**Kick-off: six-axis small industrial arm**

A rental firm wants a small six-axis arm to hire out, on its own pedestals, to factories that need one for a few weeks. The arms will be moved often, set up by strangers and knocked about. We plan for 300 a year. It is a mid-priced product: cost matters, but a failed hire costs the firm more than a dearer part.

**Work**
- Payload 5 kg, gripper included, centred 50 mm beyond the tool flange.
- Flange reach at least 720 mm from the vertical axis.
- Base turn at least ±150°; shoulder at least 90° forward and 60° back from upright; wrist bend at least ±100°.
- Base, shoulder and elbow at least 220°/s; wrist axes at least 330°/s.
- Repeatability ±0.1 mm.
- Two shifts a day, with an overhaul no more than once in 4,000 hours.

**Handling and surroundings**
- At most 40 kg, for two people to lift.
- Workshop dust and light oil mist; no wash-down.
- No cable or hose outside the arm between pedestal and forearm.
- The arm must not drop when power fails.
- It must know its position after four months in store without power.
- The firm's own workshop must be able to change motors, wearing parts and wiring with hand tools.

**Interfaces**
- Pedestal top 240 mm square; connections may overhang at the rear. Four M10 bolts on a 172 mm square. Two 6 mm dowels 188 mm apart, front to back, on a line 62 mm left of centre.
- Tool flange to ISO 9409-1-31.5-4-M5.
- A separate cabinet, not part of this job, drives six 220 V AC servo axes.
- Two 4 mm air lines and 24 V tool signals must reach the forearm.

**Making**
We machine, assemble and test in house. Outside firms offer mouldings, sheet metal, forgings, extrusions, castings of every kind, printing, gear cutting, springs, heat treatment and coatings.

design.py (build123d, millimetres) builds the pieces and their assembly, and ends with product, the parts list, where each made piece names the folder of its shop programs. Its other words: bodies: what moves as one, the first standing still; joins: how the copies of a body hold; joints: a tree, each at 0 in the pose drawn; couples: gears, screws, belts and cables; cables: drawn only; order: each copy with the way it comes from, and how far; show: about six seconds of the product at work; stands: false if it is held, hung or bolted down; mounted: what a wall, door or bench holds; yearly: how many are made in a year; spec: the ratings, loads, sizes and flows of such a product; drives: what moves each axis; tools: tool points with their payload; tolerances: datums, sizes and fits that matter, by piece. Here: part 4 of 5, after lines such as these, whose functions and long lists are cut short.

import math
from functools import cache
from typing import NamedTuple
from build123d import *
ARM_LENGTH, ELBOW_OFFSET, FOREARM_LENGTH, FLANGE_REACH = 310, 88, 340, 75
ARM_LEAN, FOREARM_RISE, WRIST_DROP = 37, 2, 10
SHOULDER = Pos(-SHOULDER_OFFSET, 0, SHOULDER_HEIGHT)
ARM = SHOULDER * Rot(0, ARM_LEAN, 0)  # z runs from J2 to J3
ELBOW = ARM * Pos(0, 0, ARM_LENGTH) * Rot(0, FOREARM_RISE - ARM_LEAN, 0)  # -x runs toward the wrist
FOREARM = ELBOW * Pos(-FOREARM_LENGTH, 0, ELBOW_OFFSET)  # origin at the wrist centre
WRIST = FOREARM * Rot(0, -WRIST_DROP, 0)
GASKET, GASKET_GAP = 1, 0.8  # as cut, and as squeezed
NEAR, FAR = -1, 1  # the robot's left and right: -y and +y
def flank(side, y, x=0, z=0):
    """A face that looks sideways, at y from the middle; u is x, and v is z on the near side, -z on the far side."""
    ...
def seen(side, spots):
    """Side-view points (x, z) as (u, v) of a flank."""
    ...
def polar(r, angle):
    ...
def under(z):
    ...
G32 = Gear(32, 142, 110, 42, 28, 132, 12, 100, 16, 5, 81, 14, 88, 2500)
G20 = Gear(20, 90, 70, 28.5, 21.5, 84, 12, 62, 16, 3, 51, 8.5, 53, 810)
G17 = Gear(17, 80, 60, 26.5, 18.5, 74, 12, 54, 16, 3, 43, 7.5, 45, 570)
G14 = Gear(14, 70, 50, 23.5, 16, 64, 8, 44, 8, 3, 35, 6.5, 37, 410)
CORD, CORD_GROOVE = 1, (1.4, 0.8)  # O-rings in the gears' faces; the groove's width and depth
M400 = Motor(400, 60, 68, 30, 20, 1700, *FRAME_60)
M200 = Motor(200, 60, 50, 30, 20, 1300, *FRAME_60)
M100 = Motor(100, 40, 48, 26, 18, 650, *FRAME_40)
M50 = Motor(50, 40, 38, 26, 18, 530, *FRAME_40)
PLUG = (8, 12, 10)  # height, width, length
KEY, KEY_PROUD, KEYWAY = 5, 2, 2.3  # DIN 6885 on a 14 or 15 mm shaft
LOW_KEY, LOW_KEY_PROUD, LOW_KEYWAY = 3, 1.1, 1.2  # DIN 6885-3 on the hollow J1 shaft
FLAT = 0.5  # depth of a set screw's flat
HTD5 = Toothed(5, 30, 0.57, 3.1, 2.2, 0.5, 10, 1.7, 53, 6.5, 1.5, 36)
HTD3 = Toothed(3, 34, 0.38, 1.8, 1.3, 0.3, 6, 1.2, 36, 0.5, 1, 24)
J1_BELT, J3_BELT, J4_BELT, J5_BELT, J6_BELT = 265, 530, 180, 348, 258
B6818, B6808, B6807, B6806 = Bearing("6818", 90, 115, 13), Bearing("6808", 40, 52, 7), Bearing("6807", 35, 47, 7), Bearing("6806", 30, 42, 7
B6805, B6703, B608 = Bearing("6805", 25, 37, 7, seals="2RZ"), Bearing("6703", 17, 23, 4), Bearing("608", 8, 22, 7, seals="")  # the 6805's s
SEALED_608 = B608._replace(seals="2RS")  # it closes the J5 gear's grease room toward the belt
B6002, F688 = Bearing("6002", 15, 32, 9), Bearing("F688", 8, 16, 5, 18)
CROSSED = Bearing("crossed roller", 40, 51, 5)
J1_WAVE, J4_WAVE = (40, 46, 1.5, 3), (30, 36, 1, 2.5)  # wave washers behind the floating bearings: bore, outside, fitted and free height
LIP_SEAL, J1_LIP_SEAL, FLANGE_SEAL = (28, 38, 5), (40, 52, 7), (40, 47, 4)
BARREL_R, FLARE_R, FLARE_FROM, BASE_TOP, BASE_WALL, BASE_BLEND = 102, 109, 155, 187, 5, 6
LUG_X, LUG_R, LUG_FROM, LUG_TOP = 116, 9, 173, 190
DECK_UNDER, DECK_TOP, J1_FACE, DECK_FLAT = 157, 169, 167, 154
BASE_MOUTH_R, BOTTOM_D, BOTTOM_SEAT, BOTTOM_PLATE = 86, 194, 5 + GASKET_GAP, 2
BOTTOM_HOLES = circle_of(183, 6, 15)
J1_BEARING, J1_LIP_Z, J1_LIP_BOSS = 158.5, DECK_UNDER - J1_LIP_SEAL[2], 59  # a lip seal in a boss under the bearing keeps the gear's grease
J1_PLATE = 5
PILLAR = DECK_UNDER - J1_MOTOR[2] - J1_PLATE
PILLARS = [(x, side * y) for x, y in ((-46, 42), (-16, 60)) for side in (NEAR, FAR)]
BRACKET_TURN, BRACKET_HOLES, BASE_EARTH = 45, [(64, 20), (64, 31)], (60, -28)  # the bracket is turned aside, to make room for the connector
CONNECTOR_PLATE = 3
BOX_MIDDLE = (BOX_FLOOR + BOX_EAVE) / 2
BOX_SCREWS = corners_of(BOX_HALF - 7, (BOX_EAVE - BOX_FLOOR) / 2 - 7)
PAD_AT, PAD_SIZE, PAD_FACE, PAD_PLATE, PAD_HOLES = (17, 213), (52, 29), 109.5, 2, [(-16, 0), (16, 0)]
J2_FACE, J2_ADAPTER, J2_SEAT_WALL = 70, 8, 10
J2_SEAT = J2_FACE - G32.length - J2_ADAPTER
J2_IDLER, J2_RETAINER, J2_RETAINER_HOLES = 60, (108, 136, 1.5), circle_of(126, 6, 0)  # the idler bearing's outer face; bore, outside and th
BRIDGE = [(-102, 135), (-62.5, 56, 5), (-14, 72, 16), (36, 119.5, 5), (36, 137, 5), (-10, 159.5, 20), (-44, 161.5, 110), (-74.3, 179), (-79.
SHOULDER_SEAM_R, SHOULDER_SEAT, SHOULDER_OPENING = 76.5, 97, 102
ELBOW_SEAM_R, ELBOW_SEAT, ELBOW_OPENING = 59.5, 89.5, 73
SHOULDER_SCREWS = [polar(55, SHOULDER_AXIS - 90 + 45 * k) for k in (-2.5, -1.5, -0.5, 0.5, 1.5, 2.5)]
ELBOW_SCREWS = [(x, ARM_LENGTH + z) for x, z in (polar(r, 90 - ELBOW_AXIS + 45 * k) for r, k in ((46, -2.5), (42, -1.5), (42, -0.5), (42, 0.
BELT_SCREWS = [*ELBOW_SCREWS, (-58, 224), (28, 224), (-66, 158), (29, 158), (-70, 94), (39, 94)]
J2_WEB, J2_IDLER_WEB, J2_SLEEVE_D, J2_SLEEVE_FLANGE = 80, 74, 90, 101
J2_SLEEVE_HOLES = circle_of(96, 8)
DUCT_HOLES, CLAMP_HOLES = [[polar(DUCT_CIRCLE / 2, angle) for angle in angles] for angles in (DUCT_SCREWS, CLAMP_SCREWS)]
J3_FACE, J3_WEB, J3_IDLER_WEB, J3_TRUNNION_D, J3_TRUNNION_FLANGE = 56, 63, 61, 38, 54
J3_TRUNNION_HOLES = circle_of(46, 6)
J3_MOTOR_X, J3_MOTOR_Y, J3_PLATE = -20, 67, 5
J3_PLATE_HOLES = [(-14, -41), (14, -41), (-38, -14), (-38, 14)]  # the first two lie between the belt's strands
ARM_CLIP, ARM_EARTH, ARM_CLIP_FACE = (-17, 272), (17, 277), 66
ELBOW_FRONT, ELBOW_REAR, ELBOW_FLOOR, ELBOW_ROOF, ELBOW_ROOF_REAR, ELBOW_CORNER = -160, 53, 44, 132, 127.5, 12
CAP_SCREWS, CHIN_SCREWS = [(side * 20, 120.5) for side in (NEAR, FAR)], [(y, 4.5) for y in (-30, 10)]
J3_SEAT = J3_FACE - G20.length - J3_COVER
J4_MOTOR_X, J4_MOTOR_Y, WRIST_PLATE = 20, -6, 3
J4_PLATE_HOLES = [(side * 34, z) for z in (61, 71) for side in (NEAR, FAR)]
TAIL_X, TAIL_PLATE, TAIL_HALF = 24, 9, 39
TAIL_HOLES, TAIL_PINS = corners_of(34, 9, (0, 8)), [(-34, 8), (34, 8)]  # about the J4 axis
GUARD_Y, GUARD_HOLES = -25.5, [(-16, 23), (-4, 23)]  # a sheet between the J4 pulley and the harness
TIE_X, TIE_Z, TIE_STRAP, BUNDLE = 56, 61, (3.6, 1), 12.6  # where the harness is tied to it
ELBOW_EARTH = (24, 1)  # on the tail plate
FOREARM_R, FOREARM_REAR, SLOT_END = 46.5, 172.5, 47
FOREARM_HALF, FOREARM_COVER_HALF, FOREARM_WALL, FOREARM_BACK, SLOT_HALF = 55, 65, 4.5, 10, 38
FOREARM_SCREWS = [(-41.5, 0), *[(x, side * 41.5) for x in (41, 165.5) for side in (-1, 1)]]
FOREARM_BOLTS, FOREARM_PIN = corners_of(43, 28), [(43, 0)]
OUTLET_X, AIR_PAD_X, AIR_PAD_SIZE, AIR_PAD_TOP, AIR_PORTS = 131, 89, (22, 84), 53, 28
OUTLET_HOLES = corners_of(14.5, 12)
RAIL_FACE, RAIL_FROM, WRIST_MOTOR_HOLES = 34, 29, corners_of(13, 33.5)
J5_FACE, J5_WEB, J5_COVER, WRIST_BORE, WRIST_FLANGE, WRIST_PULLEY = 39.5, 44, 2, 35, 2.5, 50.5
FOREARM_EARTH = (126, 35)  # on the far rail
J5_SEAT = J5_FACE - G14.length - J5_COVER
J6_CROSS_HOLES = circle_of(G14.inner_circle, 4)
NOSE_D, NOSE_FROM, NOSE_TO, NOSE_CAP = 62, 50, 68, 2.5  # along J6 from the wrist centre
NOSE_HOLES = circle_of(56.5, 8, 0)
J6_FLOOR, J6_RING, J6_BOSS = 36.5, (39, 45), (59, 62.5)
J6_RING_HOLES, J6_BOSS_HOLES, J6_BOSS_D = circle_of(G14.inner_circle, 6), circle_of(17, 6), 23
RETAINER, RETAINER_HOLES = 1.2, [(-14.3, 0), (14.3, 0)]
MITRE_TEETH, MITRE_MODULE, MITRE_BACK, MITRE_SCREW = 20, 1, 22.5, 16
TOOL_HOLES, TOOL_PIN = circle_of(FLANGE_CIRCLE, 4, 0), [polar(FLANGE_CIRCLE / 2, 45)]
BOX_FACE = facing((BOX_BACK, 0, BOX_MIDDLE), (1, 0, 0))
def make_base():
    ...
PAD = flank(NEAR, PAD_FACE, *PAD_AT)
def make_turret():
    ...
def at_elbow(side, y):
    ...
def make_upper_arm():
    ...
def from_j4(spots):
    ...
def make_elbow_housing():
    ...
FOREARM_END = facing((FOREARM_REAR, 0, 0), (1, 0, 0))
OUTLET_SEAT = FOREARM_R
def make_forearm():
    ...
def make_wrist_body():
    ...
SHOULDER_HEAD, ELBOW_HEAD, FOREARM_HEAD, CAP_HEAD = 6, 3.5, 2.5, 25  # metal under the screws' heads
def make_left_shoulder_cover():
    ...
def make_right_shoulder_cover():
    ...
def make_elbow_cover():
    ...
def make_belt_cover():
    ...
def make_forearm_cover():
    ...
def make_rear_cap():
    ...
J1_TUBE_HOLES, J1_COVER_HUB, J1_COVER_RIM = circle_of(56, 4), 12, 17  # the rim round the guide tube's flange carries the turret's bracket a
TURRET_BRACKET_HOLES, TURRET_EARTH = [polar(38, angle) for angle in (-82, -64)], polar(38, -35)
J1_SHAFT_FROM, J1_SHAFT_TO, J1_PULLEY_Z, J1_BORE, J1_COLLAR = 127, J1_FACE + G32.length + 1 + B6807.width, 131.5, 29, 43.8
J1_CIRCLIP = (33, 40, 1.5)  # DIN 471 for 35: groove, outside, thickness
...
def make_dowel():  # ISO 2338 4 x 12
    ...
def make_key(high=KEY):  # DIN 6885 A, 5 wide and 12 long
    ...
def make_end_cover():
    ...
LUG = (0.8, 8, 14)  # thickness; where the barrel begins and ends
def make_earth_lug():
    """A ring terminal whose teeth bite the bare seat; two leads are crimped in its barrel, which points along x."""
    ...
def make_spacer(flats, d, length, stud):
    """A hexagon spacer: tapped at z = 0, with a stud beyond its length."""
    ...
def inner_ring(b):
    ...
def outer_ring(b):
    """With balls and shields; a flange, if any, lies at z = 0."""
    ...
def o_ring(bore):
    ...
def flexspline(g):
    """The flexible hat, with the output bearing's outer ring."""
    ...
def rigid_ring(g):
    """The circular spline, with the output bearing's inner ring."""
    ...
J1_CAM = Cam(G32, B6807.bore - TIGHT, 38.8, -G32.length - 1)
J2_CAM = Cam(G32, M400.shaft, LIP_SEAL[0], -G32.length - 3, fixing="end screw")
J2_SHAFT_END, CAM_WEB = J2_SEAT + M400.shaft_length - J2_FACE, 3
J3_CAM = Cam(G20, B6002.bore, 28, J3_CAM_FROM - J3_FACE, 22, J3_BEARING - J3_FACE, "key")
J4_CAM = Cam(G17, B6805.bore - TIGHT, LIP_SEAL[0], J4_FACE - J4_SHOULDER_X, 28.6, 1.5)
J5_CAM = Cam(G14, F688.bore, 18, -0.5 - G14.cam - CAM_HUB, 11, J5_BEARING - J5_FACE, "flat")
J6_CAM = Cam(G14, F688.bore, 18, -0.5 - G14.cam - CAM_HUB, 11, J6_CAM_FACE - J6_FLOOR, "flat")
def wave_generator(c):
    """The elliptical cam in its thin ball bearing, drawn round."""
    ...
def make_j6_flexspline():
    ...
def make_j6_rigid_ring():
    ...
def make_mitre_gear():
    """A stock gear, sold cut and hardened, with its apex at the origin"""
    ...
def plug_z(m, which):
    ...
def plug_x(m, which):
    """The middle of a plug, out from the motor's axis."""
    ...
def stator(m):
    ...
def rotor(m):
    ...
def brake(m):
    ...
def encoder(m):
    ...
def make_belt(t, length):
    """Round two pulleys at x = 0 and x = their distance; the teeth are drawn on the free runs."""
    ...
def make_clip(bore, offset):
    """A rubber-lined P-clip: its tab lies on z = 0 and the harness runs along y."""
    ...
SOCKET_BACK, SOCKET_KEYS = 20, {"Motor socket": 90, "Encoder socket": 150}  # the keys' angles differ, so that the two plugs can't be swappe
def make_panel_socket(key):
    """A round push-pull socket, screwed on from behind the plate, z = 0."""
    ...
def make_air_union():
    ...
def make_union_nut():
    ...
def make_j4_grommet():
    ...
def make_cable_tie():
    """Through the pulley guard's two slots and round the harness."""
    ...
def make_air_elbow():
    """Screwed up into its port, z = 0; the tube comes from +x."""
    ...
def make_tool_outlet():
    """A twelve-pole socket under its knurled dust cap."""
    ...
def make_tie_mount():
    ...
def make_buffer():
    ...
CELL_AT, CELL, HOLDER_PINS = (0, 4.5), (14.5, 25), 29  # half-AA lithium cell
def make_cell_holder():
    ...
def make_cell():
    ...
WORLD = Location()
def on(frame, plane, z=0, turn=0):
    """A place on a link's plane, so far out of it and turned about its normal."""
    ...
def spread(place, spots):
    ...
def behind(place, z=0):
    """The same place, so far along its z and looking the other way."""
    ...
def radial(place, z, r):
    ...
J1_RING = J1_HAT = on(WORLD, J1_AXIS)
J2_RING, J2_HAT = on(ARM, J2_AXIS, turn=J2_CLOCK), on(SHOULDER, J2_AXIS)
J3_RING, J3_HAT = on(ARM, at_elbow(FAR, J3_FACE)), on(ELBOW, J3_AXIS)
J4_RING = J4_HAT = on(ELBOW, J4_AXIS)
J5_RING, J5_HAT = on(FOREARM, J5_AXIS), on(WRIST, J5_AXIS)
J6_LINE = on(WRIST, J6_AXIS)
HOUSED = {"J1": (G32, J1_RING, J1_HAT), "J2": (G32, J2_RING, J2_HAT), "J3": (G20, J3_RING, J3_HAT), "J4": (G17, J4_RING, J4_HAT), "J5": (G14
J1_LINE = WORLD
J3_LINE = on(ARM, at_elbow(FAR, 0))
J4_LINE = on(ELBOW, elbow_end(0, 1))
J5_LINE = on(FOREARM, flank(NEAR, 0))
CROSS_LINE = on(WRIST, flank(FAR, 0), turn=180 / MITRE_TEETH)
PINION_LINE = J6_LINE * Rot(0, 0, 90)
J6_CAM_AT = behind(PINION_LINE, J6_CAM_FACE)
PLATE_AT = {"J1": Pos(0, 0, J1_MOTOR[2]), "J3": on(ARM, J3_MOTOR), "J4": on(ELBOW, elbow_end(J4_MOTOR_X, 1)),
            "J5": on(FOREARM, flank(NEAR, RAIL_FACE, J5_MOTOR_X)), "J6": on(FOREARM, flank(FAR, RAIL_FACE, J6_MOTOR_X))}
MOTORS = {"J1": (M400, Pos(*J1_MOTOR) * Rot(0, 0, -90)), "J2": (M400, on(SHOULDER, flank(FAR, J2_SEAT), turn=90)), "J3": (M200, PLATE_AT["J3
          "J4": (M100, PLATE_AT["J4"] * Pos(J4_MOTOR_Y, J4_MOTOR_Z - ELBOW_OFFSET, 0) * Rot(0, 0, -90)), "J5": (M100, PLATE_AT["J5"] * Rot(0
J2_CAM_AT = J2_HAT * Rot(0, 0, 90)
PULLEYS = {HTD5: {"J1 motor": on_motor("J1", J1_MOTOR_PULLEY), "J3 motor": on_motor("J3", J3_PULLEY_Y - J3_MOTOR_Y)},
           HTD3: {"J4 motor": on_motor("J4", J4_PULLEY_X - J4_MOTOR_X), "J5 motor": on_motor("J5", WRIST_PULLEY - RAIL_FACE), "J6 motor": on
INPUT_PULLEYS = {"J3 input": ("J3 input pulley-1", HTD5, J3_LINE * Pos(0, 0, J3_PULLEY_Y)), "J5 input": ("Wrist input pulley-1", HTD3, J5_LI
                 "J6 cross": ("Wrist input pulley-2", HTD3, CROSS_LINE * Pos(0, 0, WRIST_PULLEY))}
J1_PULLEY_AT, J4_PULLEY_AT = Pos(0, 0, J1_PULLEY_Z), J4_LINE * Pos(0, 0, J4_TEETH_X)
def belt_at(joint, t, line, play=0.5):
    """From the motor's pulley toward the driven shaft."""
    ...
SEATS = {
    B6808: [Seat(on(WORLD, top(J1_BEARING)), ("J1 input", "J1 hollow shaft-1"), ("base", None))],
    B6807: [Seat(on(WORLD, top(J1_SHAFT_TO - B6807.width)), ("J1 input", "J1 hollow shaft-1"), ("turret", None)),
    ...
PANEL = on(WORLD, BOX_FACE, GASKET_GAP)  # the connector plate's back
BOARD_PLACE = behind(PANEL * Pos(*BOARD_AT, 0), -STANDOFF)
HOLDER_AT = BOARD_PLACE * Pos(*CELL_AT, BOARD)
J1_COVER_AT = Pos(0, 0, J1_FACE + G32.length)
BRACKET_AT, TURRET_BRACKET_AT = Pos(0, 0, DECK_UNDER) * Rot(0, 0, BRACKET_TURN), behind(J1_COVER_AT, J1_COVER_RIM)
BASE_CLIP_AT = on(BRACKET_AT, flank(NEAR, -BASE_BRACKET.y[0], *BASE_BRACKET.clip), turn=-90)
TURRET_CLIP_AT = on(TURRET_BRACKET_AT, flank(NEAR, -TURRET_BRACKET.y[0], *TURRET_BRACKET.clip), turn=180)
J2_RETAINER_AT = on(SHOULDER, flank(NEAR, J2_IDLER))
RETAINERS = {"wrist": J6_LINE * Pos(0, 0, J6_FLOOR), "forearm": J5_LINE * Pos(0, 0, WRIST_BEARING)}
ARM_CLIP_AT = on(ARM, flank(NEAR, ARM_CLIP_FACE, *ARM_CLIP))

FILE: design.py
OUTLET_AT = FOREARM * Pos(OUTLET_X, 0, OUTLET_SEAT)
AIR_ELBOWS = [FOREARM * Pos(AIR_PAD_X, side * AIR_PORTS / 2, FOREARM_R - FOREARM_WALL) for side in (NEAR, FAR)]
ADAPTER_AT = behind(J2_HAT, -G32.length)
DUCT_AT = on(ARM, flank(NEAR, J2_IDLER_WEB + FLANGE_WEB))
EARTH_LUGS = {"base": on(WORLD, under(DECK_UNDER)) * Pos(BASE_EARTH[0], -BASE_EARTH[1], 0) * Rot(0, 0, -90), "turret": J1_COVER_AT * Pos(*TURRET_EARTH, J1_COVER_RIM) * Rot(0, 0, 90),
              "upper arm": on(ARM, flank(NEAR, ARM_CLIP_FACE, *ARM_EARTH), turn=-90), "elbow": J4_LINE * Pos(*ELBOW_EARTH, TAIL_X + TAIL_PLATE) * Rot(0, 0, 90), "forearm": on(FOREARM, flank(FAR, RAIL_FACE, *FOREARM_EARTH))}
PANEL_LUG = behind(PANEL * Pos(*EARTH_STUD, 0))
SQUEEZE = (GASKET - GASKET_GAP) / 2
J1_SEAL = (2 * FLARE_R - 10, 2 * FLARE_R - 1.4, BASE_TOP, BASE_TOP + 2)  # soft felt, squeezed by a tenth: bore, outside, from, to


def under_cover(frame, side, seat):
    """A gasket's place: it is drawn as seen from the near side."""
    return on(frame, Plane.XZ, seat + SQUEEZE - GASKET if side == NEAR else -seat - SQUEEZE)


def buffer_on(a, b, share):
    """On a face of the bridge, so far from its corner a to b."""
    p, q = Vector(a[0], 0, a[1]), Vector(b[0], 0, b[1])
    along = (q - p).normalized()
    return on(ARM, Plane(p + (q - p) * share, along, (along.Z, 0, -along.X)))


# They take an overrun of J2 and J3, backward and forward, under a degree past the range and before any casting meets another
BUFFERS = [buffer_on(*BRIDGE[2:4], 0.53), buffer_on(*BRIDGE[4:6], 0.3), buffer_on(*BRIDGE[0:2], 0.893), buffer_on(*BRIDGE[7:9], 0.27)]

# ---------------------------------------------------------------- screws
# The gears' bolt circles go in with medium thread lock, as do the screws on shafts that are so named.
CAP, BUTTON, SET = "ISO4762", "ISO7380", "ISO4026"


class Screws(NamedTuple):
    standard: str
    d: int
    length: int
    body: str
    places: list


def outer_screws(joint, length, body):
    g, _, hat = HOUSED[joint]
    return Screws(CAP, g.screw, length, body, spread(hat * Pos(0, 0, g.height - g.length), g.outer_holes))


def ring_screws(joint, grip, length, body):
    g, ring_at, _ = HOUSED[joint]
    return Screws(CAP, g.screw, length, body, spread(ring_at * Pos(0, 0, grip), g.inner_holes))


def motor_screws(joint, length, body, standard=CAP):
    m, at = MOTORS[joint]
    return Screws(standard, m.screw, length, body, spread(behind(at, -m.flange), m.holes))


def cover_screws(frame, side, y, spots, length, body):
    return Screws(CAP, 3, length, body, spread(on(frame, flank(side, y)), seen(side, spots)))


def set_screw(body, place, z, seat, length):
    """Its point bears on a key or flat, so far from the axis."""
    return Screws(SET, 3, length, body, [radial(place, z, seat + length)])


KEY_TOP, FLAT_TOP = M400.shaft / 2 + KEY_PROUD, M100.shaft / 2 - FLAT
SCREWS = {
    "J1 ring screw": ring_screws("J1", J1_FACE - DECK_UNDER, 18, "base"),
    "J2 ring screw": ring_screws("J2", J2_WEB - J2_FACE, 18, "upper arm"),
    "J3 ring screw": ring_screws("J3", J3_WEB + FLANGE_WEB - J3_FACE, 16, "upper arm"),
    "J4 ring screw": ring_screws("J4", J4_BOSSES[0][1], 16, "forearm"),
    "J5 ring screw": ring_screws("J5", J5_WEB + WRIST_FLANGE - J5_FACE, 12, "forearm"),
    "J6 ring screw": Screws(BUTTON, 3, 10, "wrist", spread(behind(J6_LINE, J6_RING[0]), J6_RING_HOLES)),
    "J1 hat screw": outer_screws("J1", 40, "turret"),
    "J2 hat screw": outer_screws("J2", 45, "turret"),
    "J3 hat screw": outer_screws("J3", 30, "elbow"),
    "J4 hat screw": outer_screws("J4", 30, "elbow"),
    "J5 hat screw": outer_screws("J5", 25, "wrist"),
    "J6 cup screw, thread lock": Screws(CAP, 4, 8, "flange", spread(behind(J6_LINE, J6_BOSS[0]), J6_BOSS_HOLES)),
    "J1 motor screw": motor_screws("J1", 12, "base"),
    "J2 motor screw": motor_screws("J2", 14, "turret"),
    "J3 motor screw": motor_screws("J3", 12, "upper arm", BUTTON),
    "J4 motor screw": motor_screws("J4", 8, "elbow"),
    "J5 motor screw": motor_screws("J5", 8, "forearm"),
    "J6 motor screw": motor_screws("J6", 8, "forearm"),
    "J1 plate screw": Screws(CAP, 5, 12, "base", spread(behind(PLATE_AT["J1"]), PILLARS)),
    "J3 plate screw": Screws(CAP, 4, 12, "upper arm", spread(PLATE_AT["J3"] * Pos(0, 0, J3_PLATE), J3_PLATE_HOLES)),
    "J4 plate screw": Screws(CAP, 4, 10, "elbow", spread(PLATE_AT["J4"] * Pos(0, 0, WRIST_PLATE), from_j4(J4_PLATE_HOLES))),
    **{f"{j} plate screw": Screws(CAP, 3, 10, "forearm", spread(PLATE_AT[j] * Pos(0, 0, WRIST_PLATE), WRIST_MOTOR_HOLES)) for j in ("J5", "J6")},
    **{f"{body} set screw, thread lock": set_screw(body, at, PULLEY_SCREW[t], KEY_TOP if t == HTD5 else FLAT_TOP, 6) for t in PULLEYS for body, at in PULLEYS[t].items()},
    **{f"{body} set screw, thread lock": set_screw(body, at, PULLEY_SCREW[t], KEY_TOP if t == HTD5 else FLAT_TOP, 6) for body, (_, t, at) in INPUT_PULLEYS.items()},
    "J4 input set screw, thread lock": set_screw("J4 input", J4_PULLEY_AT, J4_PULLEY_SCREW, B6805.bore / 2 - FLAT, 5),
    "J2 cam screw, thread lock": Screws(CAP, 5, 12, "J2 motor", [J2_CAM_AT * Pos(0, 0, J2_SHAFT_END + CAM_WEB)]),
    "J3 cam set screw, thread lock": set_screw("J3 input", J3_RING, J3_CAM.screw_z, B6002.bore / 2 + KEY_PROUD, 4),
    "J5 cam set screw, thread lock": set_screw("J5 input", J5_RING, J5_CAM.screw_z, FLAT_TOP, 5),
    "J6 cam set screw, thread lock": set_screw("J6 input", J6_CAM_AT, J6_CAM.screw_z, FLAT_TOP, 5),
    "Cross gear set screw, thread lock": set_screw("J6 cross", CROSS_LINE, MITRE_SCREW, FLAT_TOP, 4),
    "Pinion set screw, thread lock": set_screw("J6 input", PINION_LINE, MITRE_SCREW, FLAT_TOP, 4),
    "Guide tube screw": Screws(BUTTON, 3, 8, "turret", spread(J1_COVER_AT * Pos(0, 0, J1_COVER_HUB + FLANGE_WEB), J1_TUBE_HOLES)),
    "Sleeve screw": Screws(BUTTON, 3, 8, "upper arm", spread(on(ARM, flank(NEAR, J2_IDLER_WEB + FLANGE_WEB)), J2_SLEEVE_HOLES)),
    "Trunnion screw": Screws(BUTTON, 3, 10, "upper arm", spread(on(ARM, at_elbow(NEAR, J3_IDLER_WEB + FLANGE_WEB)), J3_TRUNNION_HOLES)),
    "Tail plate screw": Screws(CAP, 4, 16, "elbow", spread(J4_LINE * Pos(0, 0, TAIL_X + TAIL_PLATE), TAIL_HOLES)),
    "Forearm bolt": Screws(CAP, 5, 16, "forearm", spread(behind(on(FOREARM, FOREARM_END), -FOREARM_BACK), FOREARM_BOLTS)),
    "Cross housing screw": Screws(CAP, 3, 8, "forearm", spread(on(FOREARM, flank(FAR, J5_WEB + WRIST_FLANGE)), J6_CROSS_HOLES)),
    "Retainer screw": Screws(BUTTON, 3, 6, "wrist", spread(RETAINERS["wrist"] * Pos(0, 0, RETAINER), RETAINER_HOLES)),
    "J5 retainer screw": Screws(BUTTON, 3, 6, "forearm", spread(RETAINERS["forearm"] * Pos(0, 0, RETAINER), RETAINER_HOLES)),
    "J2 retainer screw": Screws(BUTTON, 3, 8, "turret", spread(J2_RETAINER_AT * Pos(0, 0, J2_RETAINER[2]), J2_RETAINER_HOLES)),
    "J3 retainer screw": Screws(BUTTON, 3, 6, "upper arm", spread(J3_LINE * Pos(0, 0, J3_PULLEY_Y + RETAINER), J3_RETAINER_HOLES)),
    "Hub screw, thread lock": Screws(BUTTON, 3, 6, "flange", spread(behind(J6_LINE, J6_WEB + HUB_HEAD), HUB_HOLES)),
    "Duct screw": Screws(BUTTON, 3, 5, "upper arm", spread(DUCT_AT * Pos(0, 0, DUCT_EARS), DUCT_HOLES)),
    "Clamp screw": Screws(BUTTON, 3, 5, "upper arm", spread(DUCT_AT * Pos(0, 0, DUCT_EARS), CLAMP_HOLES)),
    "Guard screw": Screws(BUTTON, 3, 5, "elbow", spread(J4_LINE * Pos(0, 0, GUARD_X + BRACKET_SHEET), from_j4(GUARD_HOLES))),
    "Chin screw": Screws(CAP, 3, 10, "elbow", spread(J4_LINE * Pos(0, 0, ELBOW_REAR + FOREARM_HEAD), from_j4(CHIN_SCREWS))),
    "Turret clip screw": Screws(BUTTON, 4, 8, "turret", [TURRET_CLIP_AT * Pos(0, 0, 2)]),
    **{f"{body.capitalize()} earth screw": Screws(BUTTON, 4, 8, body, [at * Pos(0, 0, LUG[0])]) for body, at in EARTH_LUGS.items()},
    "Nose screw": Screws(CAP, 3, 25, "wrist", spread(J6_LINE * Pos(0, 0, NOSE_TO), NOSE_HOLES)),
    "Tool screw": Screws(CAP, 5, 8, "flange", spread(J6_LINE * Pos(0, 0, FLANGE_REACH), TOOL_HOLES)),
    "Left shoulder screw": cover_screws(ARM, NEAR, SHOULDER_SEAT + SHOULDER_HEAD, SHOULDER_SCREWS, 12, "upper arm"),
    "Right shoulder screw": cover_screws(ARM, FAR, SHOULDER_SEAT + SHOULDER_HEAD, SHOULDER_SCREWS, 12, "upper arm"),
    "Elbow cover screw": cover_screws(ARM, NEAR, ELBOW_SEAT + ELBOW_HEAD, ELBOW_SCREWS, 10, "upper arm"),
    "Belt cover screw": cover_screws(ARM, FAR, ELBOW_SEAT + ELBOW_HEAD, BELT_SCREWS, 10, "upper arm"),
    "Left forearm screw": cover_screws(FOREARM, NEAR, FOREARM_HALF + FOREARM_HEAD, FOREARM_SCREWS, 10, "forearm"),
    "Right forearm screw": cover_screws(FOREARM, FAR, FOREARM_HALF + FOREARM_HEAD, FOREARM_SCREWS, 10, "forearm"),
    "Rear cap screw": Screws(CAP, 3, 30, "elbow", spread(J4_LINE * Pos(0, 0, ELBOW_REAR + CAP_HEAD), from_j4(CAP_SCREWS))),
    "Outlet screw": Screws(BUTTON, 3, 8, "forearm", spread(OUTLET_AT * Pos(0, 0, 2.5), OUTLET_HOLES)),
    "Arm clip screw": Screws(BUTTON, 4, 8, "upper arm", [ARM_CLIP_AT * Pos(0, 0, 2)]),
    "Base clip screw": Screws(BUTTON, 4, 8, "base", [BASE_CLIP_AT * Pos(0, 0, 2)]),
    "Bracket screw": Screws(CAP, 5, 12, "base", [behind(at, -ANGLE_SHEET) for at in spread(BRACKET_AT, BASE_BRACKET.holes)]),
    "Turret bracket screw": Screws(BUTTON, 4, 8, "turret", [behind(at, -ANGLE_SHEET) for at in spread(TURRET_BRACKET_AT, TURRET_BRACKET.holes)]),
    "Oval plate screw": Screws(BUTTON, 3, 8, "turret", spread(on(WORLD, PAD, PAD_PLATE), PAD_HOLES)),
    "Stop screw": Screws(CAP, 6, 10, "base", [Pos(LUG_X, 0, LUG_TOP)]),
    "Bottom screw": Screws(BUTTON, 4, 8, "base", spread(on(WORLD, under(BOTTOM_SEAT - GASKET_GAP - BOTTOM_PLATE)), BOTTOM_HOLES)),
    "Connector plate screw": Screws(BUTTON, 4, 10, "base", spread(PANEL * Pos(0, 0, CONNECTOR_PLATE), BOX_SCREWS)),
    "Socket screw": Screws(BUTTON, 3, 6, "base", [at for socket in spread(PANEL * Pos(0, 0, CONNECTOR_PLATE), SOCKETS) for at in spread(socket, SOCKET_HOLES)]),
    "Earth stud": Screws(BUTTON, 4, 12, "base", [PANEL * Pos(*EARTH_STUD, CONNECTOR_PLATE)]),
    "Board screw": Screws(BUTTON, 3, 5, "base", spread(BOARD_PLACE * Pos(0, 0, BOARD), BOARD_HOLES)),
}


def screws(name):
    s = SCREWS[name]
    return [at * screw(s.standard, s.d, s.length) for at in s.places]


def motor_parts(make, m):
    return [at * make(m) for kind, at in MOTORS.values() if kind == m]


def rings(make, b):
    return [seat.at * make(b) for seat in SEATS[b]]


def gear_seals(g, face):
    """The O-rings in the rigid rings' faces, or in the brims."""
    lift = CORD_GROOVE[1] / 2
    return [at * Pos(0, 0, -lift if face else lift - g.length) * o_ring(g.face_ring if face else g.brim_ring) for kind, at, _ in HOUSED.values() if kind == g]


if __name__ == "__main__":
    assembly = Compound(children=[
        make_base(),  # Base-1
        make_turret(),  # Turret-1
        ARM * make_upper_arm(),  # Upper arm-1
        ELBOW * make_elbow_housing(),  # Elbow housing-1
        FOREARM * make_forearm(),  # Forearm-1
        WRIST * make_wrist_body(),  # Wrist body-1
        ARM * make_left_shoulder_cover(),  # Left shoulder cover-1
        ARM * make_right_shoulder_cover(),  # Right shoulder cover-1
        ARM * make_elbow_cover(),  # Elbow cover-1
        ARM * make_belt_cover(),  # Belt cover-1
        ELBOW * make_rear_cap(),  # Rear cap-1
        *[FOREARM * Rot(turn, 0, 0) * make_forearm_cover() for turn in (0, 180)],  # Forearm cover
        *[under_cover(ARM, side, SHOULDER_SEAT) * make_shoulder_gasket() for side in (NEAR, FAR)],  # Shoulder gasket
        under_cover(ARM, NEAR, ELBOW_SEAT) * make_elbow_gasket(),  # Elbow gasket-1
        under_cover(ARM, FAR, ELBOW_SEAT) * make_belt_gasket(),  # Belt gasket-1
        *[under_cover(FOREARM, side, FOREARM_HALF) * make_forearm_gasket() for side in (NEAR, FAR)],  # Forearm gasket
        on(ELBOW, Plane.YZ, ELBOW_REAR + SQUEEZE - GASKET) * make_cap_gasket(),  # Cap gasket-1
        on(WORLD, BOX_FACE, -SQUEEZE) * make_connector_gasket(),  # Connector gasket-1
        PANEL * make_connector_plate(),  # Connector plate-1
        on(WORLD, under(BOTTOM_SEAT), -SQUEEZE) * make_bottom_gasket(),  # Bottom gasket-1
        on(WORLD, under(BOTTOM_SEAT), GASKET_GAP) * make_bottom_plate(),  # Bottom plate-1
        on(WORLD, PAD) * make_oval_plate(),  # Oval plate-1
        BRACKET_AT * make_harness_bracket(),  # Harness bracket-1
        TURRET_BRACKET_AT * make_turret_bracket(),  # Turret bracket-1
        BOARD_PLACE * make_battery_board(),  # Battery board-1
        J1_COVER_AT * make_j1_gear_cover(),  # J1 gear cover-1
        J1_COVER_AT * Pos(0, 0, J1_COVER_HUB) * make_j1_guide_tube(),  # J1 guide tube-1
        J1_LINE * make_j1_hollow_shaft(),  # J1 hollow shaft-1
        J1_PULLEY_AT * make_j1_hollow_pulley(),  # J1 hollow pulley-1
        PLATE_AT["J1"] * make_j1_motor_plate(),  # J1 motor plate-1
        ADAPTER_AT * make_j2_motor_adapter(),  # J2 motor adapter-1
        J2_RING * make_end_cover(),  # J2 end cover-1
        DUCT_AT * make_j2_harness_duct(),  # J2 harness duct-1
        DUCT_AT * make_j2_harness_clamp(),  # J2 harness clamp-1
        on(SHOULDER, flank(NEAR, -LINER_FROM - LINER_WIDTH)) * make_j2_harness_liner(),  # J2 harness liner-1
        J2_RETAINER_AT * make_j2_bearing_retainer(),  # J2 bearing retainer-1
        on(ARM, flank(NEAR, J2_IDLER_WEB)) * make_j2_sleeve(),  # J2 sleeve-1
        on(ARM, at_elbow(NEAR, J3_IDLER_WEB)) * make_j3_trunnion(),  # J3 trunnion-1
        on(ARM, at_elbow(FAR, J3_WEB)) * make_j3_cartridge(),  # J3 cartridge-1
        on(ELBOW, flank(FAR, J3_SEAT)) * make_j3_gear_cover(),  # J3 gear cover-1
        J3_LINE * Pos(0, 0, J3_PULLEY_Y) * make_j3_bearing_retainer(),  # J3 bearing retainer-1
        INPUT_PULLEYS["J3 input"][2] * make_j3_input_pulley(),  # J3 input pulley-1
        J3_LINE * make_j3_input_shaft(),  # J3 input shaft-1
        PLATE_AT["J3"] * make_j3_motor_plate(),  # J3 motor plate-1
        behind(J4_HAT, -G17.length) * make_j4_gear_cover(),  # J4 gear cover-1
        J4_LINE * make_j4_hollow_shaft(),  # J4 hollow shaft-1
        J4_LINE * make_j4_guide_tube(),  # J4 guide tube-1

        J4_LINE * Pos(0, 0, J4_TUBE_TO) * make_j4_tube_mouth(),  # J4 tube mouth-1
        ELBOW * make_pulley_guard(),  # Pulley guard-1
        J4_PULLEY_AT * make_j4_hollow_pulley(),  # J4 hollow pulley-1
        J4_LINE * Pos(0, 0, TAIL_X) * make_j4_tail_plate(),  # J4 tail plate-1
        PLATE_AT["J4"] * make_j4_motor_plate(),  # J4 motor plate-1
        J4_RING * make_j4_plate(),  # J4 plate-1
        *[PLATE_AT[j] * make_wrist_motor_plate() for j in ("J5", "J6")],  # Wrist motor plate
        on(FOREARM, flank(NEAR, J5_WEB)) * make_j5_cartridge(),  # J5 cartridge-1
        on(WRIST, flank(NEAR, J5_SEAT)) * make_j5_gear_cover(),  # J5 gear cover-1
        *[INPUT_PULLEYS[body][2] * make_wrist_input_pulley() for body in ("J5 input", "J6 cross")],  # Wrist input pulley
        J5_LINE * make_j5_input_shaft(),  # J5 input shaft-1
        on(FOREARM, flank(FAR, J5_WEB)) * make_j6_cross_housing(),  # J6 cross housing-1
        CROSS_LINE * make_j6_cross_shaft(),  # J6 cross shaft-1
        PINION_LINE * make_j6_pinion_shaft(),  # J6 pinion shaft-1
        *[at * make_bearing_retainer() for at in RETAINERS.values()],  # Bearing retainer
        J6_LINE * make_nose(),  # Nose-1
        J6_LINE * make_nose_cap(),  # Nose cap-1
        J6_LINE * make_j6_output_hub(),  # J6 output hub-1
        J6_LINE * make_tool_flange(),  # Tool flange-1
        *[at * make_pulley_5m() for at in PULLEYS[HTD5].values()],  # Pulley 5M
        *[at * make_pulley_3m() for at in PULLEYS[HTD3].values()],  # Pulley 3M
        *[at * Pos(0, 0, HTD5.teeth_to) * make_pulley_flange_5m() for at in PULLEYS[HTD5].values()],  # Pulley flange 5M
        *[at * Pos(0, 0, HTD3.teeth_to) * make_pulley_flange_3m() for at in PULLEYS[HTD3].values()],  # Pulley flange 3M
        belt_at("J1", HTD5, J1_LINE) * make_belt(HTD5, J1_BELT),  # J1 belt-1
        belt_at("J3", HTD5, J3_LINE) * make_belt(HTD5, J3_BELT),  # J3 belt-1
        belt_at("J4", HTD3, J4_LINE) * make_belt(HTD3, J4_BELT),  # J4 belt-1
        belt_at("J5", HTD3, J5_LINE) * make_belt(HTD3, J5_BELT),  # J5 belt-1
        belt_at("J6", HTD3, CROSS_LINE) * make_belt(HTD3, J6_BELT),  # J6 belt-1
        J1_HAT * flexspline(G32),  # J1 flexspline-1
        J1_RING * rigid_ring(G32),  # J1 rigid ring-1
        J1_RING * wave_generator(J1_CAM),  # J1 wave generator-1
        J2_HAT * flexspline(G32),  # J2 flexspline-1
        J2_RING * rigid_ring(G32),  # J2 rigid ring-1
        J2_CAM_AT * wave_generator(J2_CAM),  # J2 wave generator-1
        J3_HAT * flexspline(G20),  # J3 flexspline-1
        J3_RING * rigid_ring(G20),  # J3 rigid ring-1
        J3_RING * wave_generator(J3_CAM),  # J3 wave generator-1
        J4_HAT * flexspline(G17),  # J4 flexspline-1
        J4_RING * rigid_ring(G17),  # J4 rigid ring-1
        J4_RING * wave_generator(J4_CAM),  # J4 wave generator-1
        J5_HAT * flexspline(G14),  # J5 flexspline-1
        J5_RING * rigid_ring(G14),  # J5 rigid ring-1
        J5_RING * wave_generator(J5_CAM),  # J5 wave generator-1
        J6_LINE * make_j6_flexspline(),  # J6 flexspline-1
        J6_LINE * make_j6_rigid_ring(),  # J6 rigid ring-1
        J6_CAM_AT * wave_generator(J6_CAM),  # J6 wave generator-1
        *[at * make_mitre_gear() for at in (CROSS_LINE, PINION_LINE)],  # Mitre gear
        *gear_seals(G32, True),  # Face O-ring 32
        *gear_seals(G32, False),  # Brim O-ring 32
        *gear_seals(G20, True),  # Face O-ring 20
        *gear_seals(G20, False),  # Brim O-ring 20
        *gear_seals(G17, True),  # Face O-ring 17
        *gear_seals(G17, False),  # Brim O-ring 17
        *gear_seals(G14, True),  # Face O-ring 14
        *gear_seals(G14, False),  # Brim O-ring 14
        *motor_parts(stator, M400),  # Stator 400 W
        *motor_parts(rotor, M400),  # Rotor 400 W
        *motor_parts(brake, M400),  # Brake 400 W
        *motor_parts(encoder, M400),  # Encoder 400 W
        *motor_parts(stator, M200),  # Stator 200 W
        *motor_parts(rotor, M200),  # Rotor 200 W
        *motor_parts(brake, M200),  # Brake 200 W
        *motor_parts(encoder, M200),  # Encoder 200 W
        *motor_parts(stator, M100),  # Stator 100 W
        *motor_parts(rotor, M100),  # Rotor 100 W
        *motor_parts(brake, M100),  # Brake 100 W
        *motor_parts(encoder, M100),  # Encoder 100 W
        *motor_parts(stator, M50),  # Stator 50 W
        *motor_parts(rotor, M50),  # Rotor 50 W
        *motor_parts(brake, M50),  # Brake 50 W
        *motor_parts(encoder, M50),  # Encoder 50 W
        *rings(inner_ring, B6808),  # Bearing 6808 inner ring
        *rings(outer_ring, B6808),  # Bearing 6808 outer ring
        *rings(inner_ring, B6807),  # Bearing 6807 inner ring
        *rings(outer_ring, B6807),  # Bearing 6807 outer ring
        *rings(inner_ring, B6818),  # Bearing 6818 inner ring
        *rings(outer_ring, B6818),  # Bearing 6818 outer ring
        *rings(inner_ring, B6002),  # Bearing 6002 inner ring
        *rings(outer_ring, B6002),  # Bearing 6002 outer ring
        *rings(inner_ring, B6805),  # Bearing 6805 inner ring
        *rings(outer_ring, B6805),  # Bearing 6805 outer ring
        *rings(inner_ring, B6703),  # Bearing 6703 inner ring
        *rings(outer_ring, B6703),  # Bearing 6703 outer ring
        *rings(inner_ring, F688),  # Bearing F688 inner ring
        *rings(outer_ring, F688),  # Bearing F688 outer ring
        *rings(inner_ring, B6806),  # Bearing 6806 inner ring
        *rings(outer_ring, B6806),  # Bearing 6806 outer ring
        *rings(inner_ring, B608),  # Bearing 608 inner ring
        *rings(outer_ring, B608),  # Bearing 608 outer ring
        *rings(inner_ring, SEALED_608),  # Sealed bearing 608 inner ring
        *rings(outer_ring, SEALED_608),  # Sealed bearing 608 outer ring
        *rings(inner_ring, CROSSED),  # Flange bearing inner ring
        *rings(outer_ring, CROSSED),  # Flange bearing outer ring
        ring(*J1_SEAL),  # J1 face seal-1
        Pos(0, 0, J1_LIP_Z) * ring(*J1_LIP_SEAL[:2], 0, J1_LIP_SEAL[2]),  # J1 lip seal-1
        ADAPTER_AT * Pos(0, 0, -J2_BOSS) * ring(*LIP_SEAL[:2], 0, LIP_SEAL[2]),  # J2 lip seal-1
        behind(J4_HAT, -G17.length) * ring(*LIP_SEAL[:2], 2, 2 + LIP_SEAL[2]),  # J4 lip seal-1
        J6_LINE * Pos(0, 0, J6_SEAL) * ring(*FLANGE_SEAL[:2], 0, FLANGE_SEAL[2]),  # J6 lip seal-1
        Pos(0, 0, J1_SHAFT_TO) * ring(*J1_WAVE[:2], 0, J1_WAVE[2]),  # J1 wave washer-1
        J4_LINE * Pos(0, 0, TAIL_X + B6805.width) * ring(*J4_WAVE[:2], 0, J4_WAVE[2]),  # J4 wave washer-1
        Pos(0, 0, J1_PULLEY_Z - J1_CIRCLIP[2]) * ring(*J1_CIRCLIP[:2], 0, J1_CIRCLIP[2]),  # Retaining ring-1
        on(J1_LINE, J1_KEYWAY.on) * Pos(J1_KEYWAY.start, 0, 0) * make_key(LOW_KEY),  # J1 key-1
        *[on(J3_LINE, way.on) * Pos(way.start, 0, 0) * make_key() for way in J3_SHAFT.cuts],  # Key
        *[at * make_dowel() for at in [*spread(J4_LINE * Pos(0, 0, TAIL_X - 6.5), TAIL_PINS), *spread(on(FOREARM, FOREARM_END, -6), FOREARM_PIN)]],  # Dowel
        *[at * make_spacer(8, 5, PILLAR, 8) for at in spread(PLATE_AT["J1"] * Pos(0, 0, J1_PLATE), PILLARS)],  # Motor pillar
        *[at * make_spacer(5, 3, STANDOFF, CONNECTOR_PLATE) for at in spread(behind(BOARD_PLACE), BOARD_HOLES)],  # Board standoff
        PANEL * Pos(*SOCKETS[0]) * make_panel_socket(SOCKET_KEYS["Motor socket"]),  # Motor socket-1
        PANEL * Pos(*SOCKETS[1]) * make_panel_socket(SOCKET_KEYS["Encoder socket"]),  # Encoder socket-1
        *[behind(at) * make_union_nut() for at in spread(PANEL, AIR_UNIONS)],  # Union nut
        behind(J4_LINE, J4_TUBE_FROM) * make_j4_grommet(),  # J4 grommet-1
        ELBOW * make_cable_tie(),  # Cable tie-1
        *[at * make_air_union() for at in spread(PANEL * Pos(0, 0, CONNECTOR_PLATE), AIR_UNIONS)],  # Air union
        *[at * make_air_elbow() for at in AIR_ELBOWS],  # Air elbow
        OUTLET_AT * make_tool_outlet(),  # Tool outlet-1
        HOLDER_AT * make_cell_holder(),  # Cell holder-1
        HOLDER_AT * Pos(0, 0, 1 + CELL[0] / 2) * Rot(0, -90, 0) * make_cell(),  # Cell-1
        BASE_CLIP_AT * make_clip(*BASE_CLIP),  # Base clip-1
        TURRET_CLIP_AT * make_clip(*BASE_CLIP),  # Turret clip-1
        *[at * make_earth_lug() for at in (*EARTH_LUGS.values(), PANEL_LUG)],  # Earth lug
        ARM_CLIP_AT * make_clip(*ARM_CLIP_SIZE),  # Arm clip-1
        on(WORLD, PAD, PAD_PLATE) * make_tie_mount(),  # Tie mount-1
        *[at * make_buffer() for at in BUFFERS],  # Buffer
        *[at * make_nut() for at in (behind(BASE_CLIP_AT, -ANGLE_SHEET), PANEL_LUG * Pos(0, 0, LUG[0]), behind(TURRET_CLIP_AT, -ANGLE_SHEET))],  # Nut
        *screws("J1 ring screw"),  # J1 ring screw
        *screws("J2 ring screw"),  # J2 ring screw
        *screws("J3 ring screw"),  # J3 ring screw
        *screws("J4 ring screw"),  # J4 ring screw
        *screws("J5 ring screw"),  # J5 ring screw
        *screws("J6 ring screw"),  # J6 ring screw
        *screws("J1 hat screw"),  # J1 hat screw
        *screws("J2 hat screw"),  # J2 hat screw
        *screws("J3 hat screw"),  # J3 hat screw
        *screws("J4 hat screw"),  # J4 hat screw
        *screws("J5 hat screw"),  # J5 hat screw
        *screws("J6 cup screw, thread lock"),  # J6 cup screw, thread lock
        *screws("J1 motor screw"),  # J1 motor screw
        *screws("J2 motor screw"),  # J2 motor screw
        *screws("J3 motor screw"),  # J3 motor screw
        *screws("J4 motor screw"),  # J4 motor screw
        *screws("J5 motor screw"),  # J5 motor screw
        *screws("J6 motor screw"),  # J6 motor screw
        *screws("J1 plate screw"),  # J1 plate screw
        *screws("J3 plate screw"),  # J3 plate screw
        *screws("J4 plate screw"),  # J4 plate screw
        *screws("J5 plate screw"),  # J5 plate screw
        *screws("J6 plate screw"),  # J6 plate screw
        *screws("J1 motor set screw, thread lock"),  # J1 motor set screw, thread lock
        *screws("J3 motor set screw, thread lock"),  # J3 motor set screw, thread lock
        *screws("J3 input set screw, thread lock"),  # J3 input set screw, thread lock
        *screws("J4 motor set screw, thread lock"),  # J4 motor set screw, thread lock
        *screws("J5 motor set screw, thread lock"),  # J5 motor set screw, thread lock
        *screws("J5 input set screw, thread lock"),  # J5 input set screw, thread lock
        *screws("J6 motor set screw, thread lock"),  # J6 motor set screw, thread lock
        *screws("J6 cross set screw, thread lock"),  # J6 cross set screw, thread lock
        *screws("J4 input set screw, thread lock"),  # J4 input set screw, thread lock
        *screws("J2 cam screw, thread lock"),  # J2 cam screw, thread lock
        *screws("J3 cam set screw, thread lock"),  # J3 cam set screw, thread lock
        *screws("J5 cam set screw, thread lock"),  # J5 cam set screw, thread lock
        *screws("J6 cam set screw, thread lock"),  # J6 cam set screw, thread lock
        *screws("Cross gear set screw, thread lock"),  # Cross gear set screw, thread lock
        *screws("Pinion set screw, thread lock"),  # Pinion set screw, thread lock
        *screws("Guide tube screw"),  # Guide tube screw
        *screws("Sleeve screw"),  # Sleeve screw
        *screws("Trunnion screw"),  # Trunnion screw
        *screws("Tail plate screw"),  # Tail plate screw
        *screws("Forearm bolt"),  # Forearm bolt
        *screws("Cross housing screw"),  # Cross housing screw
        *screws("Retainer screw"),  # Retainer screw
        *screws("J5 retainer screw"),  # J5 retainer screw
        *screws("J2 retainer screw"),  # J2 retainer screw
        *screws("J3 retainer screw"),  # J3 retainer screw
        *screws("Hub screw, thread lock"),  # Hub screw, thread lock
        *screws("Duct screw"),  # Duct screw
        *screws("Clamp screw"),  # Clamp screw
        *screws("Guard screw"),  # Guard screw
        *screws("Chin screw"),  # Chin screw
        *screws("Turret clip screw"),  # Turret clip screw
        *screws("Base earth screw"),  # Base earth screw
        *screws("Turret earth screw"),  # Turret earth screw
        *screws("Upper arm earth screw"),  # Upper arm earth screw
        *screws("Elbow earth screw"),  # Elbow earth screw
        *screws("Forearm earth screw"),  # Forearm earth screw
        *screws("Nose screw"),  # Nose screw
        *screws("Tool screw"),  # Tool screw
        *screws("Left shoulder screw"),  # Left shoulder screw
        *screws("Right shoulder screw"),  # Right shoulder screw
        *screws("Elbow cover screw"),  # Elbow cover screw
        *screws("Belt cover screw"),  # Belt cover screw
        *screws("Left forearm screw"),  # Left forearm screw
        *screws("Right forearm screw"),  # Right forearm screw
        *screws("Rear cap screw"),  # Rear cap screw
        *screws("Outlet screw"),  # Outlet screw
        *screws("Arm clip screw"),  # Arm clip screw
        *screws("Base clip screw"),  # Base clip screw
        *screws("Bracket screw"),  # Bracket screw
        *screws("Turret bracket screw"),  # Turret bracket screw
        *screws("Oval plate screw"),  # Oval plate screw
        *screws("Stop screw"),  # Stop screw
        *screws("Bottom screw"),  # Bottom screw
        *screws("Connector plate screw"),  # Connector plate screw
        *screws("Socket screw"),  # Socket screw
        *screws("Earth stud"),  # Earth stud
        *screws("Board screw"),  # Board screw
    ])


# ================================================================ harness
def spot(body, frame, x, y, z):
    return body, (frame * Pos(x, y, z)).position


def lane(trunk, offset):
    """One cable's corners in a bundle: beside the trunk's first corner, and on the mitre of every later one."""
    points = [p for _, p in trunk]
    runs = [(b - a).normalized() for a, b in zip(points, points[1:])]
    p, out = points[0] + offset, []
    for (body, corner), arriving, leaving in zip(trunk, runs[:1] + runs, runs + runs[-1:]):
        p += arriving * (corner - p).dot(arriving + leaving) / arriving.dot(arriving + leaving)
        out.append((body, p))
    return out


def cable(d, finish, *corners):
    """Straight runs between the corners, joined by bends of a little over three diameters. A place that has a heading is no corner: the cable curves through it."""
    points = [p for _, p, *_ in corners]
    runs = [b - a for a, b in zip(points, points[1:])]
    wanted = [0, *[0 if corner[2:] else 3.3 * d * math.tan(math.radians(a.get_angle(b)) / 2) for corner, a, b in zip(corners[1:], runs, runs[1:])], 0]
    room = [min(1, 0.97 * run.length / (a + b + 1e-9)) for run, a, b in zip(runs, wanted, wanted[1:])]
    way = [(corners[0][0], points[0], runs[0])]
    for k, (body, p, *heading) in enumerate(corners[1:-1], 1):
        cut, a, b = wanted[k] * min(room[k - 1:k + 1]), runs[k - 1], runs[k]
        way += [(body, p - a.normalized() * cut, a), (body, p + b.normalized() * cut, b)] if cut > 0.3 else [(body, p, *(heading or [b]))]
    way.append((corners[-1][0], points[-1], runs[-1]))
    return {"d": d, "finish": finish, "through": [[body, [round(c, 2) for c in p], [round(c, 3) for c in run.normalized()]] for body, p, run in way]}


MOTOR_BODY = {"J1": "base", "J2": "turret", "J3": "upper arm", "J4": "elbow", "J5": "forearm", "J6": "forearm"}


def about_j2(body, r, angle, y):
    """The angle runs from the rear, up and over to the front."""
    x, z = polar(r, angle)
    return spot(body, SHOULDER, x, y, z)


def round_j2(body, r, angle, y, sink=0, swing=0):
    """The same place with a heading: round J2, so many degrees in toward it and so many off to the near side."""
    along, aside = polar(1, swing)
    x, z = polar(along, angle + 90 + sink)
    return *about_j2(body, r, angle, y), Vector(x, -aside, z)


def inside(body, frame, *corners):
    return [spot(body, frame, *corner) for corner in corners]


def through_clip(body, at, *runs):
    bore, offset = BASE_CLIP
    return [spot(body, at, offset, run, bore / 2 + CLIP_WALL) for run in runs]


# Between the connector plate and the base clip the bundle stands in a service loop, which lets the plate come 180 mm out of its box.
LOOP_X, LOOP_TOP, SOCKET_Z = 44, 112, BOX_MIDDLE + SOCKETS[0][1]
BASE_RUN = through_clip("base", BASE_CLIP_AT, 25, -BASE_BRACKET.clip[0])
BASE_TRUNK = [*inside("base", WORLD, (LOOP_X + 25, 0, SOCKET_Z), (LOOP_X, 0, SOCKET_Z), (LOOP_X, 0, LOOP_TOP), (BASE_RUN[0][1].X, BASE_RUN[0][1].Y, LOOP_TOP)), *BASE_RUN,
              spot("turret", WORLD, 0, 0, 226), *through_clip("turret", TURRET_CLIP_AT, -9, 9)]
# The coil's 685 mm make 1.8 turns at the back end of J2's range and 2.3 at the front. It would be taut on the drum at 660 and fill the liner at 725, and it bends on no less than R 43, over ten diameters.
COIL_FROM, COIL_TURNS, COIL_STEPS, COIL_POWER = 15, 2, 12, 1.7
COIL_R = (LINER_R - DUCT_WALL - POWER[0] / 2, DRUM_R + POWER[0] / 2)
RAMP_BROW = math.degrees(math.acos((DUCT_FLOOR - RAMP_BLEND) / (DRUM_R - RAMP_BLEND)))  # where the drum's round ends, before the ramp's foot
LANE_Y = GUARD_Y - BRACKET_SHEET - BUNDLE / 2
ARM_TRUNK = [spot("upper arm", ARM, -1, -76.5, 235), spot("upper arm", ARM, -1, -76.5, ARM_LENGTH), spot("elbow", ELBOW, -3, -29, 0), spot("elbow", ELBOW, 34, LANE_Y + 0.3, 10), spot("elbow", ELBOW, 34, LANE_Y, TIE_Z),
             spot("elbow", ELBOW, 81, LANE_Y, TIE_Z), spot("elbow", ELBOW, 85, 0, ELBOW_OFFSET), spot("forearm", FOREARM, 150, 0, 0)]
# For each lead: radius and angle in the base's bundle, and in the arm's
LANES = {"J2 power": (2.9, 225), "J2 encoder": (6.6, 252), "J3 power": (2.9, 315), "J3 encoder": (6.6, 288), "J4 power": (6.6, 324, 7.2, 155), "J4 encoder": (6.6, 0, 7.2, 205),
         "J5 power": (6.6, 36, 4.3, 231), "J5 encoder": (6.6, 72, 4.3, 180), "J6 power": (6.6, 108, 4.3, 283), "J6 encoder": (6.6, 144, 4.3, 334),
         "tool": (6.6, 180, 4.3, 129), "air 1": (2.9, 45, 0, 0), "air 2": (2.9, 135, 4.3, 77), "earth": (6.6, 216, 4.3, 26)}


def at_plug(joint, which, y=0, z=0):
    m, at = MOTORS[joint]
    return spot(MOTOR_BODY[joint], at, plug_x(m, which), y, plug_z(m, which) + z)


def into_plug(joint, which, side, run):
    """The last two corners: straight into a plug's side."""
    return [at_plug(joint, which, side * (PLUG[1] / 2 + run)), at_plug(joint, which, side * PLUG[1] / 2)]


def from_socket(k, u, v):
    return [spot("base", PANEL, SOCKETS[k][0] + u, SOCKETS[k][1] + v, -SOCKET_BACK - run) for run in (0, 12)]


def base_lane(name):
    return lane(BASE_TRUNK, Vector(0, *polar(*LANES[name][:2])))


def coil_lane(name):
    """From the fan over the turret clip, round the coil to the brow of the drum's ramp."""
    (outer, inner), y = COIL_R, BAND_FROM + across_band(name)
    sweep = 360 * COIL_TURNS + RAMP_FOOT - RAMP_BROW - ARM_LEAN - COIL_FROM
    body, start, heading = round_j2("turret", outer, COIL_FROM, y)
    way = [(body, start - heading * 12)]
    for t in [k / COIL_STEPS for k in range(COIL_STEPS)]:
        r, fall = outer - (outer - inner) * t ** COIL_POWER, COIL_POWER * (outer - inner) * t ** (COIL_POWER - 1)
        way.append(round_j2("turret" if t < 0.5 else "upper arm", r, COIL_FROM + sweep * t, y, math.degrees(math.atan(fall / r / math.radians(sweep)))))
    return [*way, round_j2("upper arm", DRUM_R + BAND[name][0] / 2, COIL_FROM + sweep, y)]


def duct_lane(name):
    """Down the ramp, a quarter turn on the channel's floor, and out under the clamp."""
    d, place = BAND[name][0], across_band(name)
    floor, bend, y, turn = DUCT_FLOOR + d / 2, 3.3 * d, BAND_FROM + place, duct_angle(place)

    def on_floor(angle, y, swing=0):
        before = max(0, RAMP_FOOT - angle)
        return round_j2("upper arm", floor / math.cos(math.radians(before)), angle - ARM_LEAN, y, before, swing)

    quarter = [(turn - math.degrees((bend - u) / floor), y - bend + v, swing) for swing in (0, 45, 90) for v, u in [polar(bend, swing)]]
    ramp = [on_floor(angle, y) for angle in (RAMP_FOOT - RAMP_BROW / 2, RAMP_FOOT) if angle < quarter[0][0] - 5]
    return [*ramp, *[on_floor(*at) for at in quarter], about_j2("upper arm", floor, turn - ARM_LEAN, -J2_IDLER_WEB - 11), spot("upper arm", ARM, 1.2 * (BAND_WIDTH / 2 - place), -83, 80)]


def arm_lane(name):
    return lane(ARM_TRUNK, (ARM * Pos(*polar(*LANES[name][2:]), 0)).position - ARM.position)


def harness(name, end=len(ARM_TRUNK)):
    """A lead's corners from the connector plate, through J1, J2 and the arm's bundle, as far as it runs with the others."""
    y, z = polar(*LANES[name][:2])
    if name.startswith("air"):
        way = [spot("base", PANEL, *AIR_UNIONS[int(name[-1]) - 1], CONNECTOR_PLATE - run) for run in (12, 28)]
    else:
        way = from_socket(0 if name.endswith("power") else 1, 1.5 * y, 1.5 * z)
    if name not in BAND:
        return way + base_lane(name)
    return way + base_lane(name) + coil_lane(name) + duct_lane(name) + (arm_lane(name)[:end] if LANES[name][2:] else [])


def from_lug(body, run, at=None):
    return [spot(body, at or EARTH_LUGS[body], LUG[2] + x, 0, 2.3) for x in (0, run)]


def in_forearm(*corners):
    return inside("forearm", FOREARM, *corners)


def brake_lead(joint):
    return cable(*PAIR, at_plug(joint, "power", z=-PLUG[2] / 2), at_plug(joint, "brake", z=PLUG[2] / 2))


CABLES = [
    # The J1 motor's leads and the base's earth have service loops of their own.
    cable(*POWER, *from_socket(0, 0, -9), *inside("base", WORLD, (-18, -72, 29), (-18, -72, 66), (48, -64, 66), (48, -55, 102)), *into_plug("J1", "power", 1, 40)),
    cable(*SIGNAL, *from_socket(1, -5, -9), *inside("base", WORLD, (60, -40, 22), (60, -46, 120), (22, -50, 120), (22, -50, 17)), *into_plug("J1", "encoder", 1, 40)),
    # The leads of the J2, J3 and J4 motors have a spare loop, so that each motor is plugged while it stands drawn out. J2's pass beside the coil and run inside the drum.
    cable(*POWER, *harness("J2 power"), *inside("turret", WORLD, (16, -2, 288), (50, 12, 258), (28, 24, 236), (-8, 17, 238), (-18, 6.5, 244), (-38, 7, 253)), at_plug("J2", "power", z=23.5), at_plug("J2", "power", z=PLUG[2] / 2)),
    cable(*SIGNAL, *harness("J2 encoder"), *inside("turret", WORLD, (16, 2, 288), (44, 16, 260), (24, 20, 242), (-6, 15, 244), (-15, 6.5, 249)), about_j2("turret", 34.5, -58, 6.5),
          about_j2("turret", 34.5, -58, plug_z(M400, "encoder") + J2_SEAT), at_plug("J2", "encoder", -PLUG[1] / 2)),
    cable(*POWER, *harness("J3 power"), *inside("upper arm", ARM, (-26, -84, 180), (-60, -80, 180), (-60, -72, 125), (23, -68, 125), (23, 20, 125)), at_plug("J3", "power", -3, -PLUG[2] / 2)),
    cable(*SIGNAL, *harness("J3 encoder"), *inside("upper arm", ARM, (-22, -79, 174), (-54, -75, 174), (-54, -66, 118)), at_plug("J3", "encoder", z=-38), at_plug("J3", "encoder", z=-PLUG[2] / 2)),
    *[cable(*kind, *harness(f"J4 {which}", 2), spot("elbow", ELBOW, x - 8, -22, 0), spot("elbow", ELBOW, x + 4, -4, -36), spot("elbow", ELBOW, x - 18, -30, -18), *into_plug("J4", which, -1, 16))
      for kind, which, x in ((WRIST_POWER, "power", 8), (SIGNAL, "encoder", -6))],
    cable(*WRIST_POWER, *harness("J5 power"), *into_plug("J5", "power", 1, 20)),
    cable(*SIGNAL, *harness("J5 encoder"), *into_plug("J5", "encoder", 1, 19)),
    cable(*WRIST_POWER, *harness("J6 power"), *in_forearm((149, 6, -34), (110, 13, -34)), *into_plug("J6", "power", -1, 10)),
    cable(*SIGNAL, *harness("J6 encoder"), *in_forearm((149, -2, -35), (112, -8, -35), (96, -18, -24)), *into_plug("J6", "encoder", -1, 11)),
    cable(*SIGNAL, *harness("tool"), *in_forearm((149, 0, 26)), spot("forearm", OUTLET_AT, 2, 0, -8)),
    *[cable(*AIR, *harness(f"air {k + 1}"), *[spot("forearm", at, x, 0, -8) for x in (60, 12)]) for k, at in enumerate(AIR_ELBOWS)],
    *[brake_lead(joint) for joint in MOTORS],
    cable(*PAIR, *[spot("base", BOARD_PLACE, *BOARD_PLUG, z) for z in (8, 36)], *from_socket(1, 6, 9)[::-1]),
    cable(*EARTH, *from_socket(0, -7, 9), *inside("base", WORLD, (4, -60, 47), (4, -60, 78), (66, -30, 78), (66, -4, 130)), *from_lug("base", 10)[::-1]),
    cable(*EARTH, *from_lug("base", 6, PANEL_LUG), spot("base", PANEL, -18, 12, -30), *from_socket(0, -7, 9)[::-1]),
    cable(*EARTH, *from_lug("base", 10), *base_lane("earth")[2:7], *inside("turret", WORLD, (10, 8, 248), (31, 12, 244)), *from_lug("turret", 14)[::-1]),
    cable(*EARTH, *from_lug("turret", 12), spot("turret", WORLD, 14, 6, 236), *base_lane("earth")[7:], *coil_lane("earth"), *duct_lane("earth"), spot("upper arm", ARM, 17, -72, 200), *from_lug("upper arm", 20)[::-1]),
    cable(*EARTH, *from_lug("upper arm", 34), spot("upper arm", ARM, 6, -74, 226), *arm_lane("earth")[:6], spot("elbow", ELBOW, 80, -20, 106), spot("elbow", ELBOW, 62, 24, 112), *from_lug("elbow", 9)[::-1]),
    cable(*EARTH, *from_lug("elbow", 9), spot("elbow", ELBOW, 80, 22, 108), *arm_lane("earth")[6:], *in_forearm((153, 20, 20), (156, 41, 26)), *from_lug("forearm", 7)[::-1]),
]

# ================================================================ the product
GREY, BLUE = "#aebfc2 paint", "#0c4a94 paint"
A356, AL, C45, SHEET, NBR = "aluminium A356", "aluminium 6061-T6", "steel C45", "steel DC01", "rubber NBR"
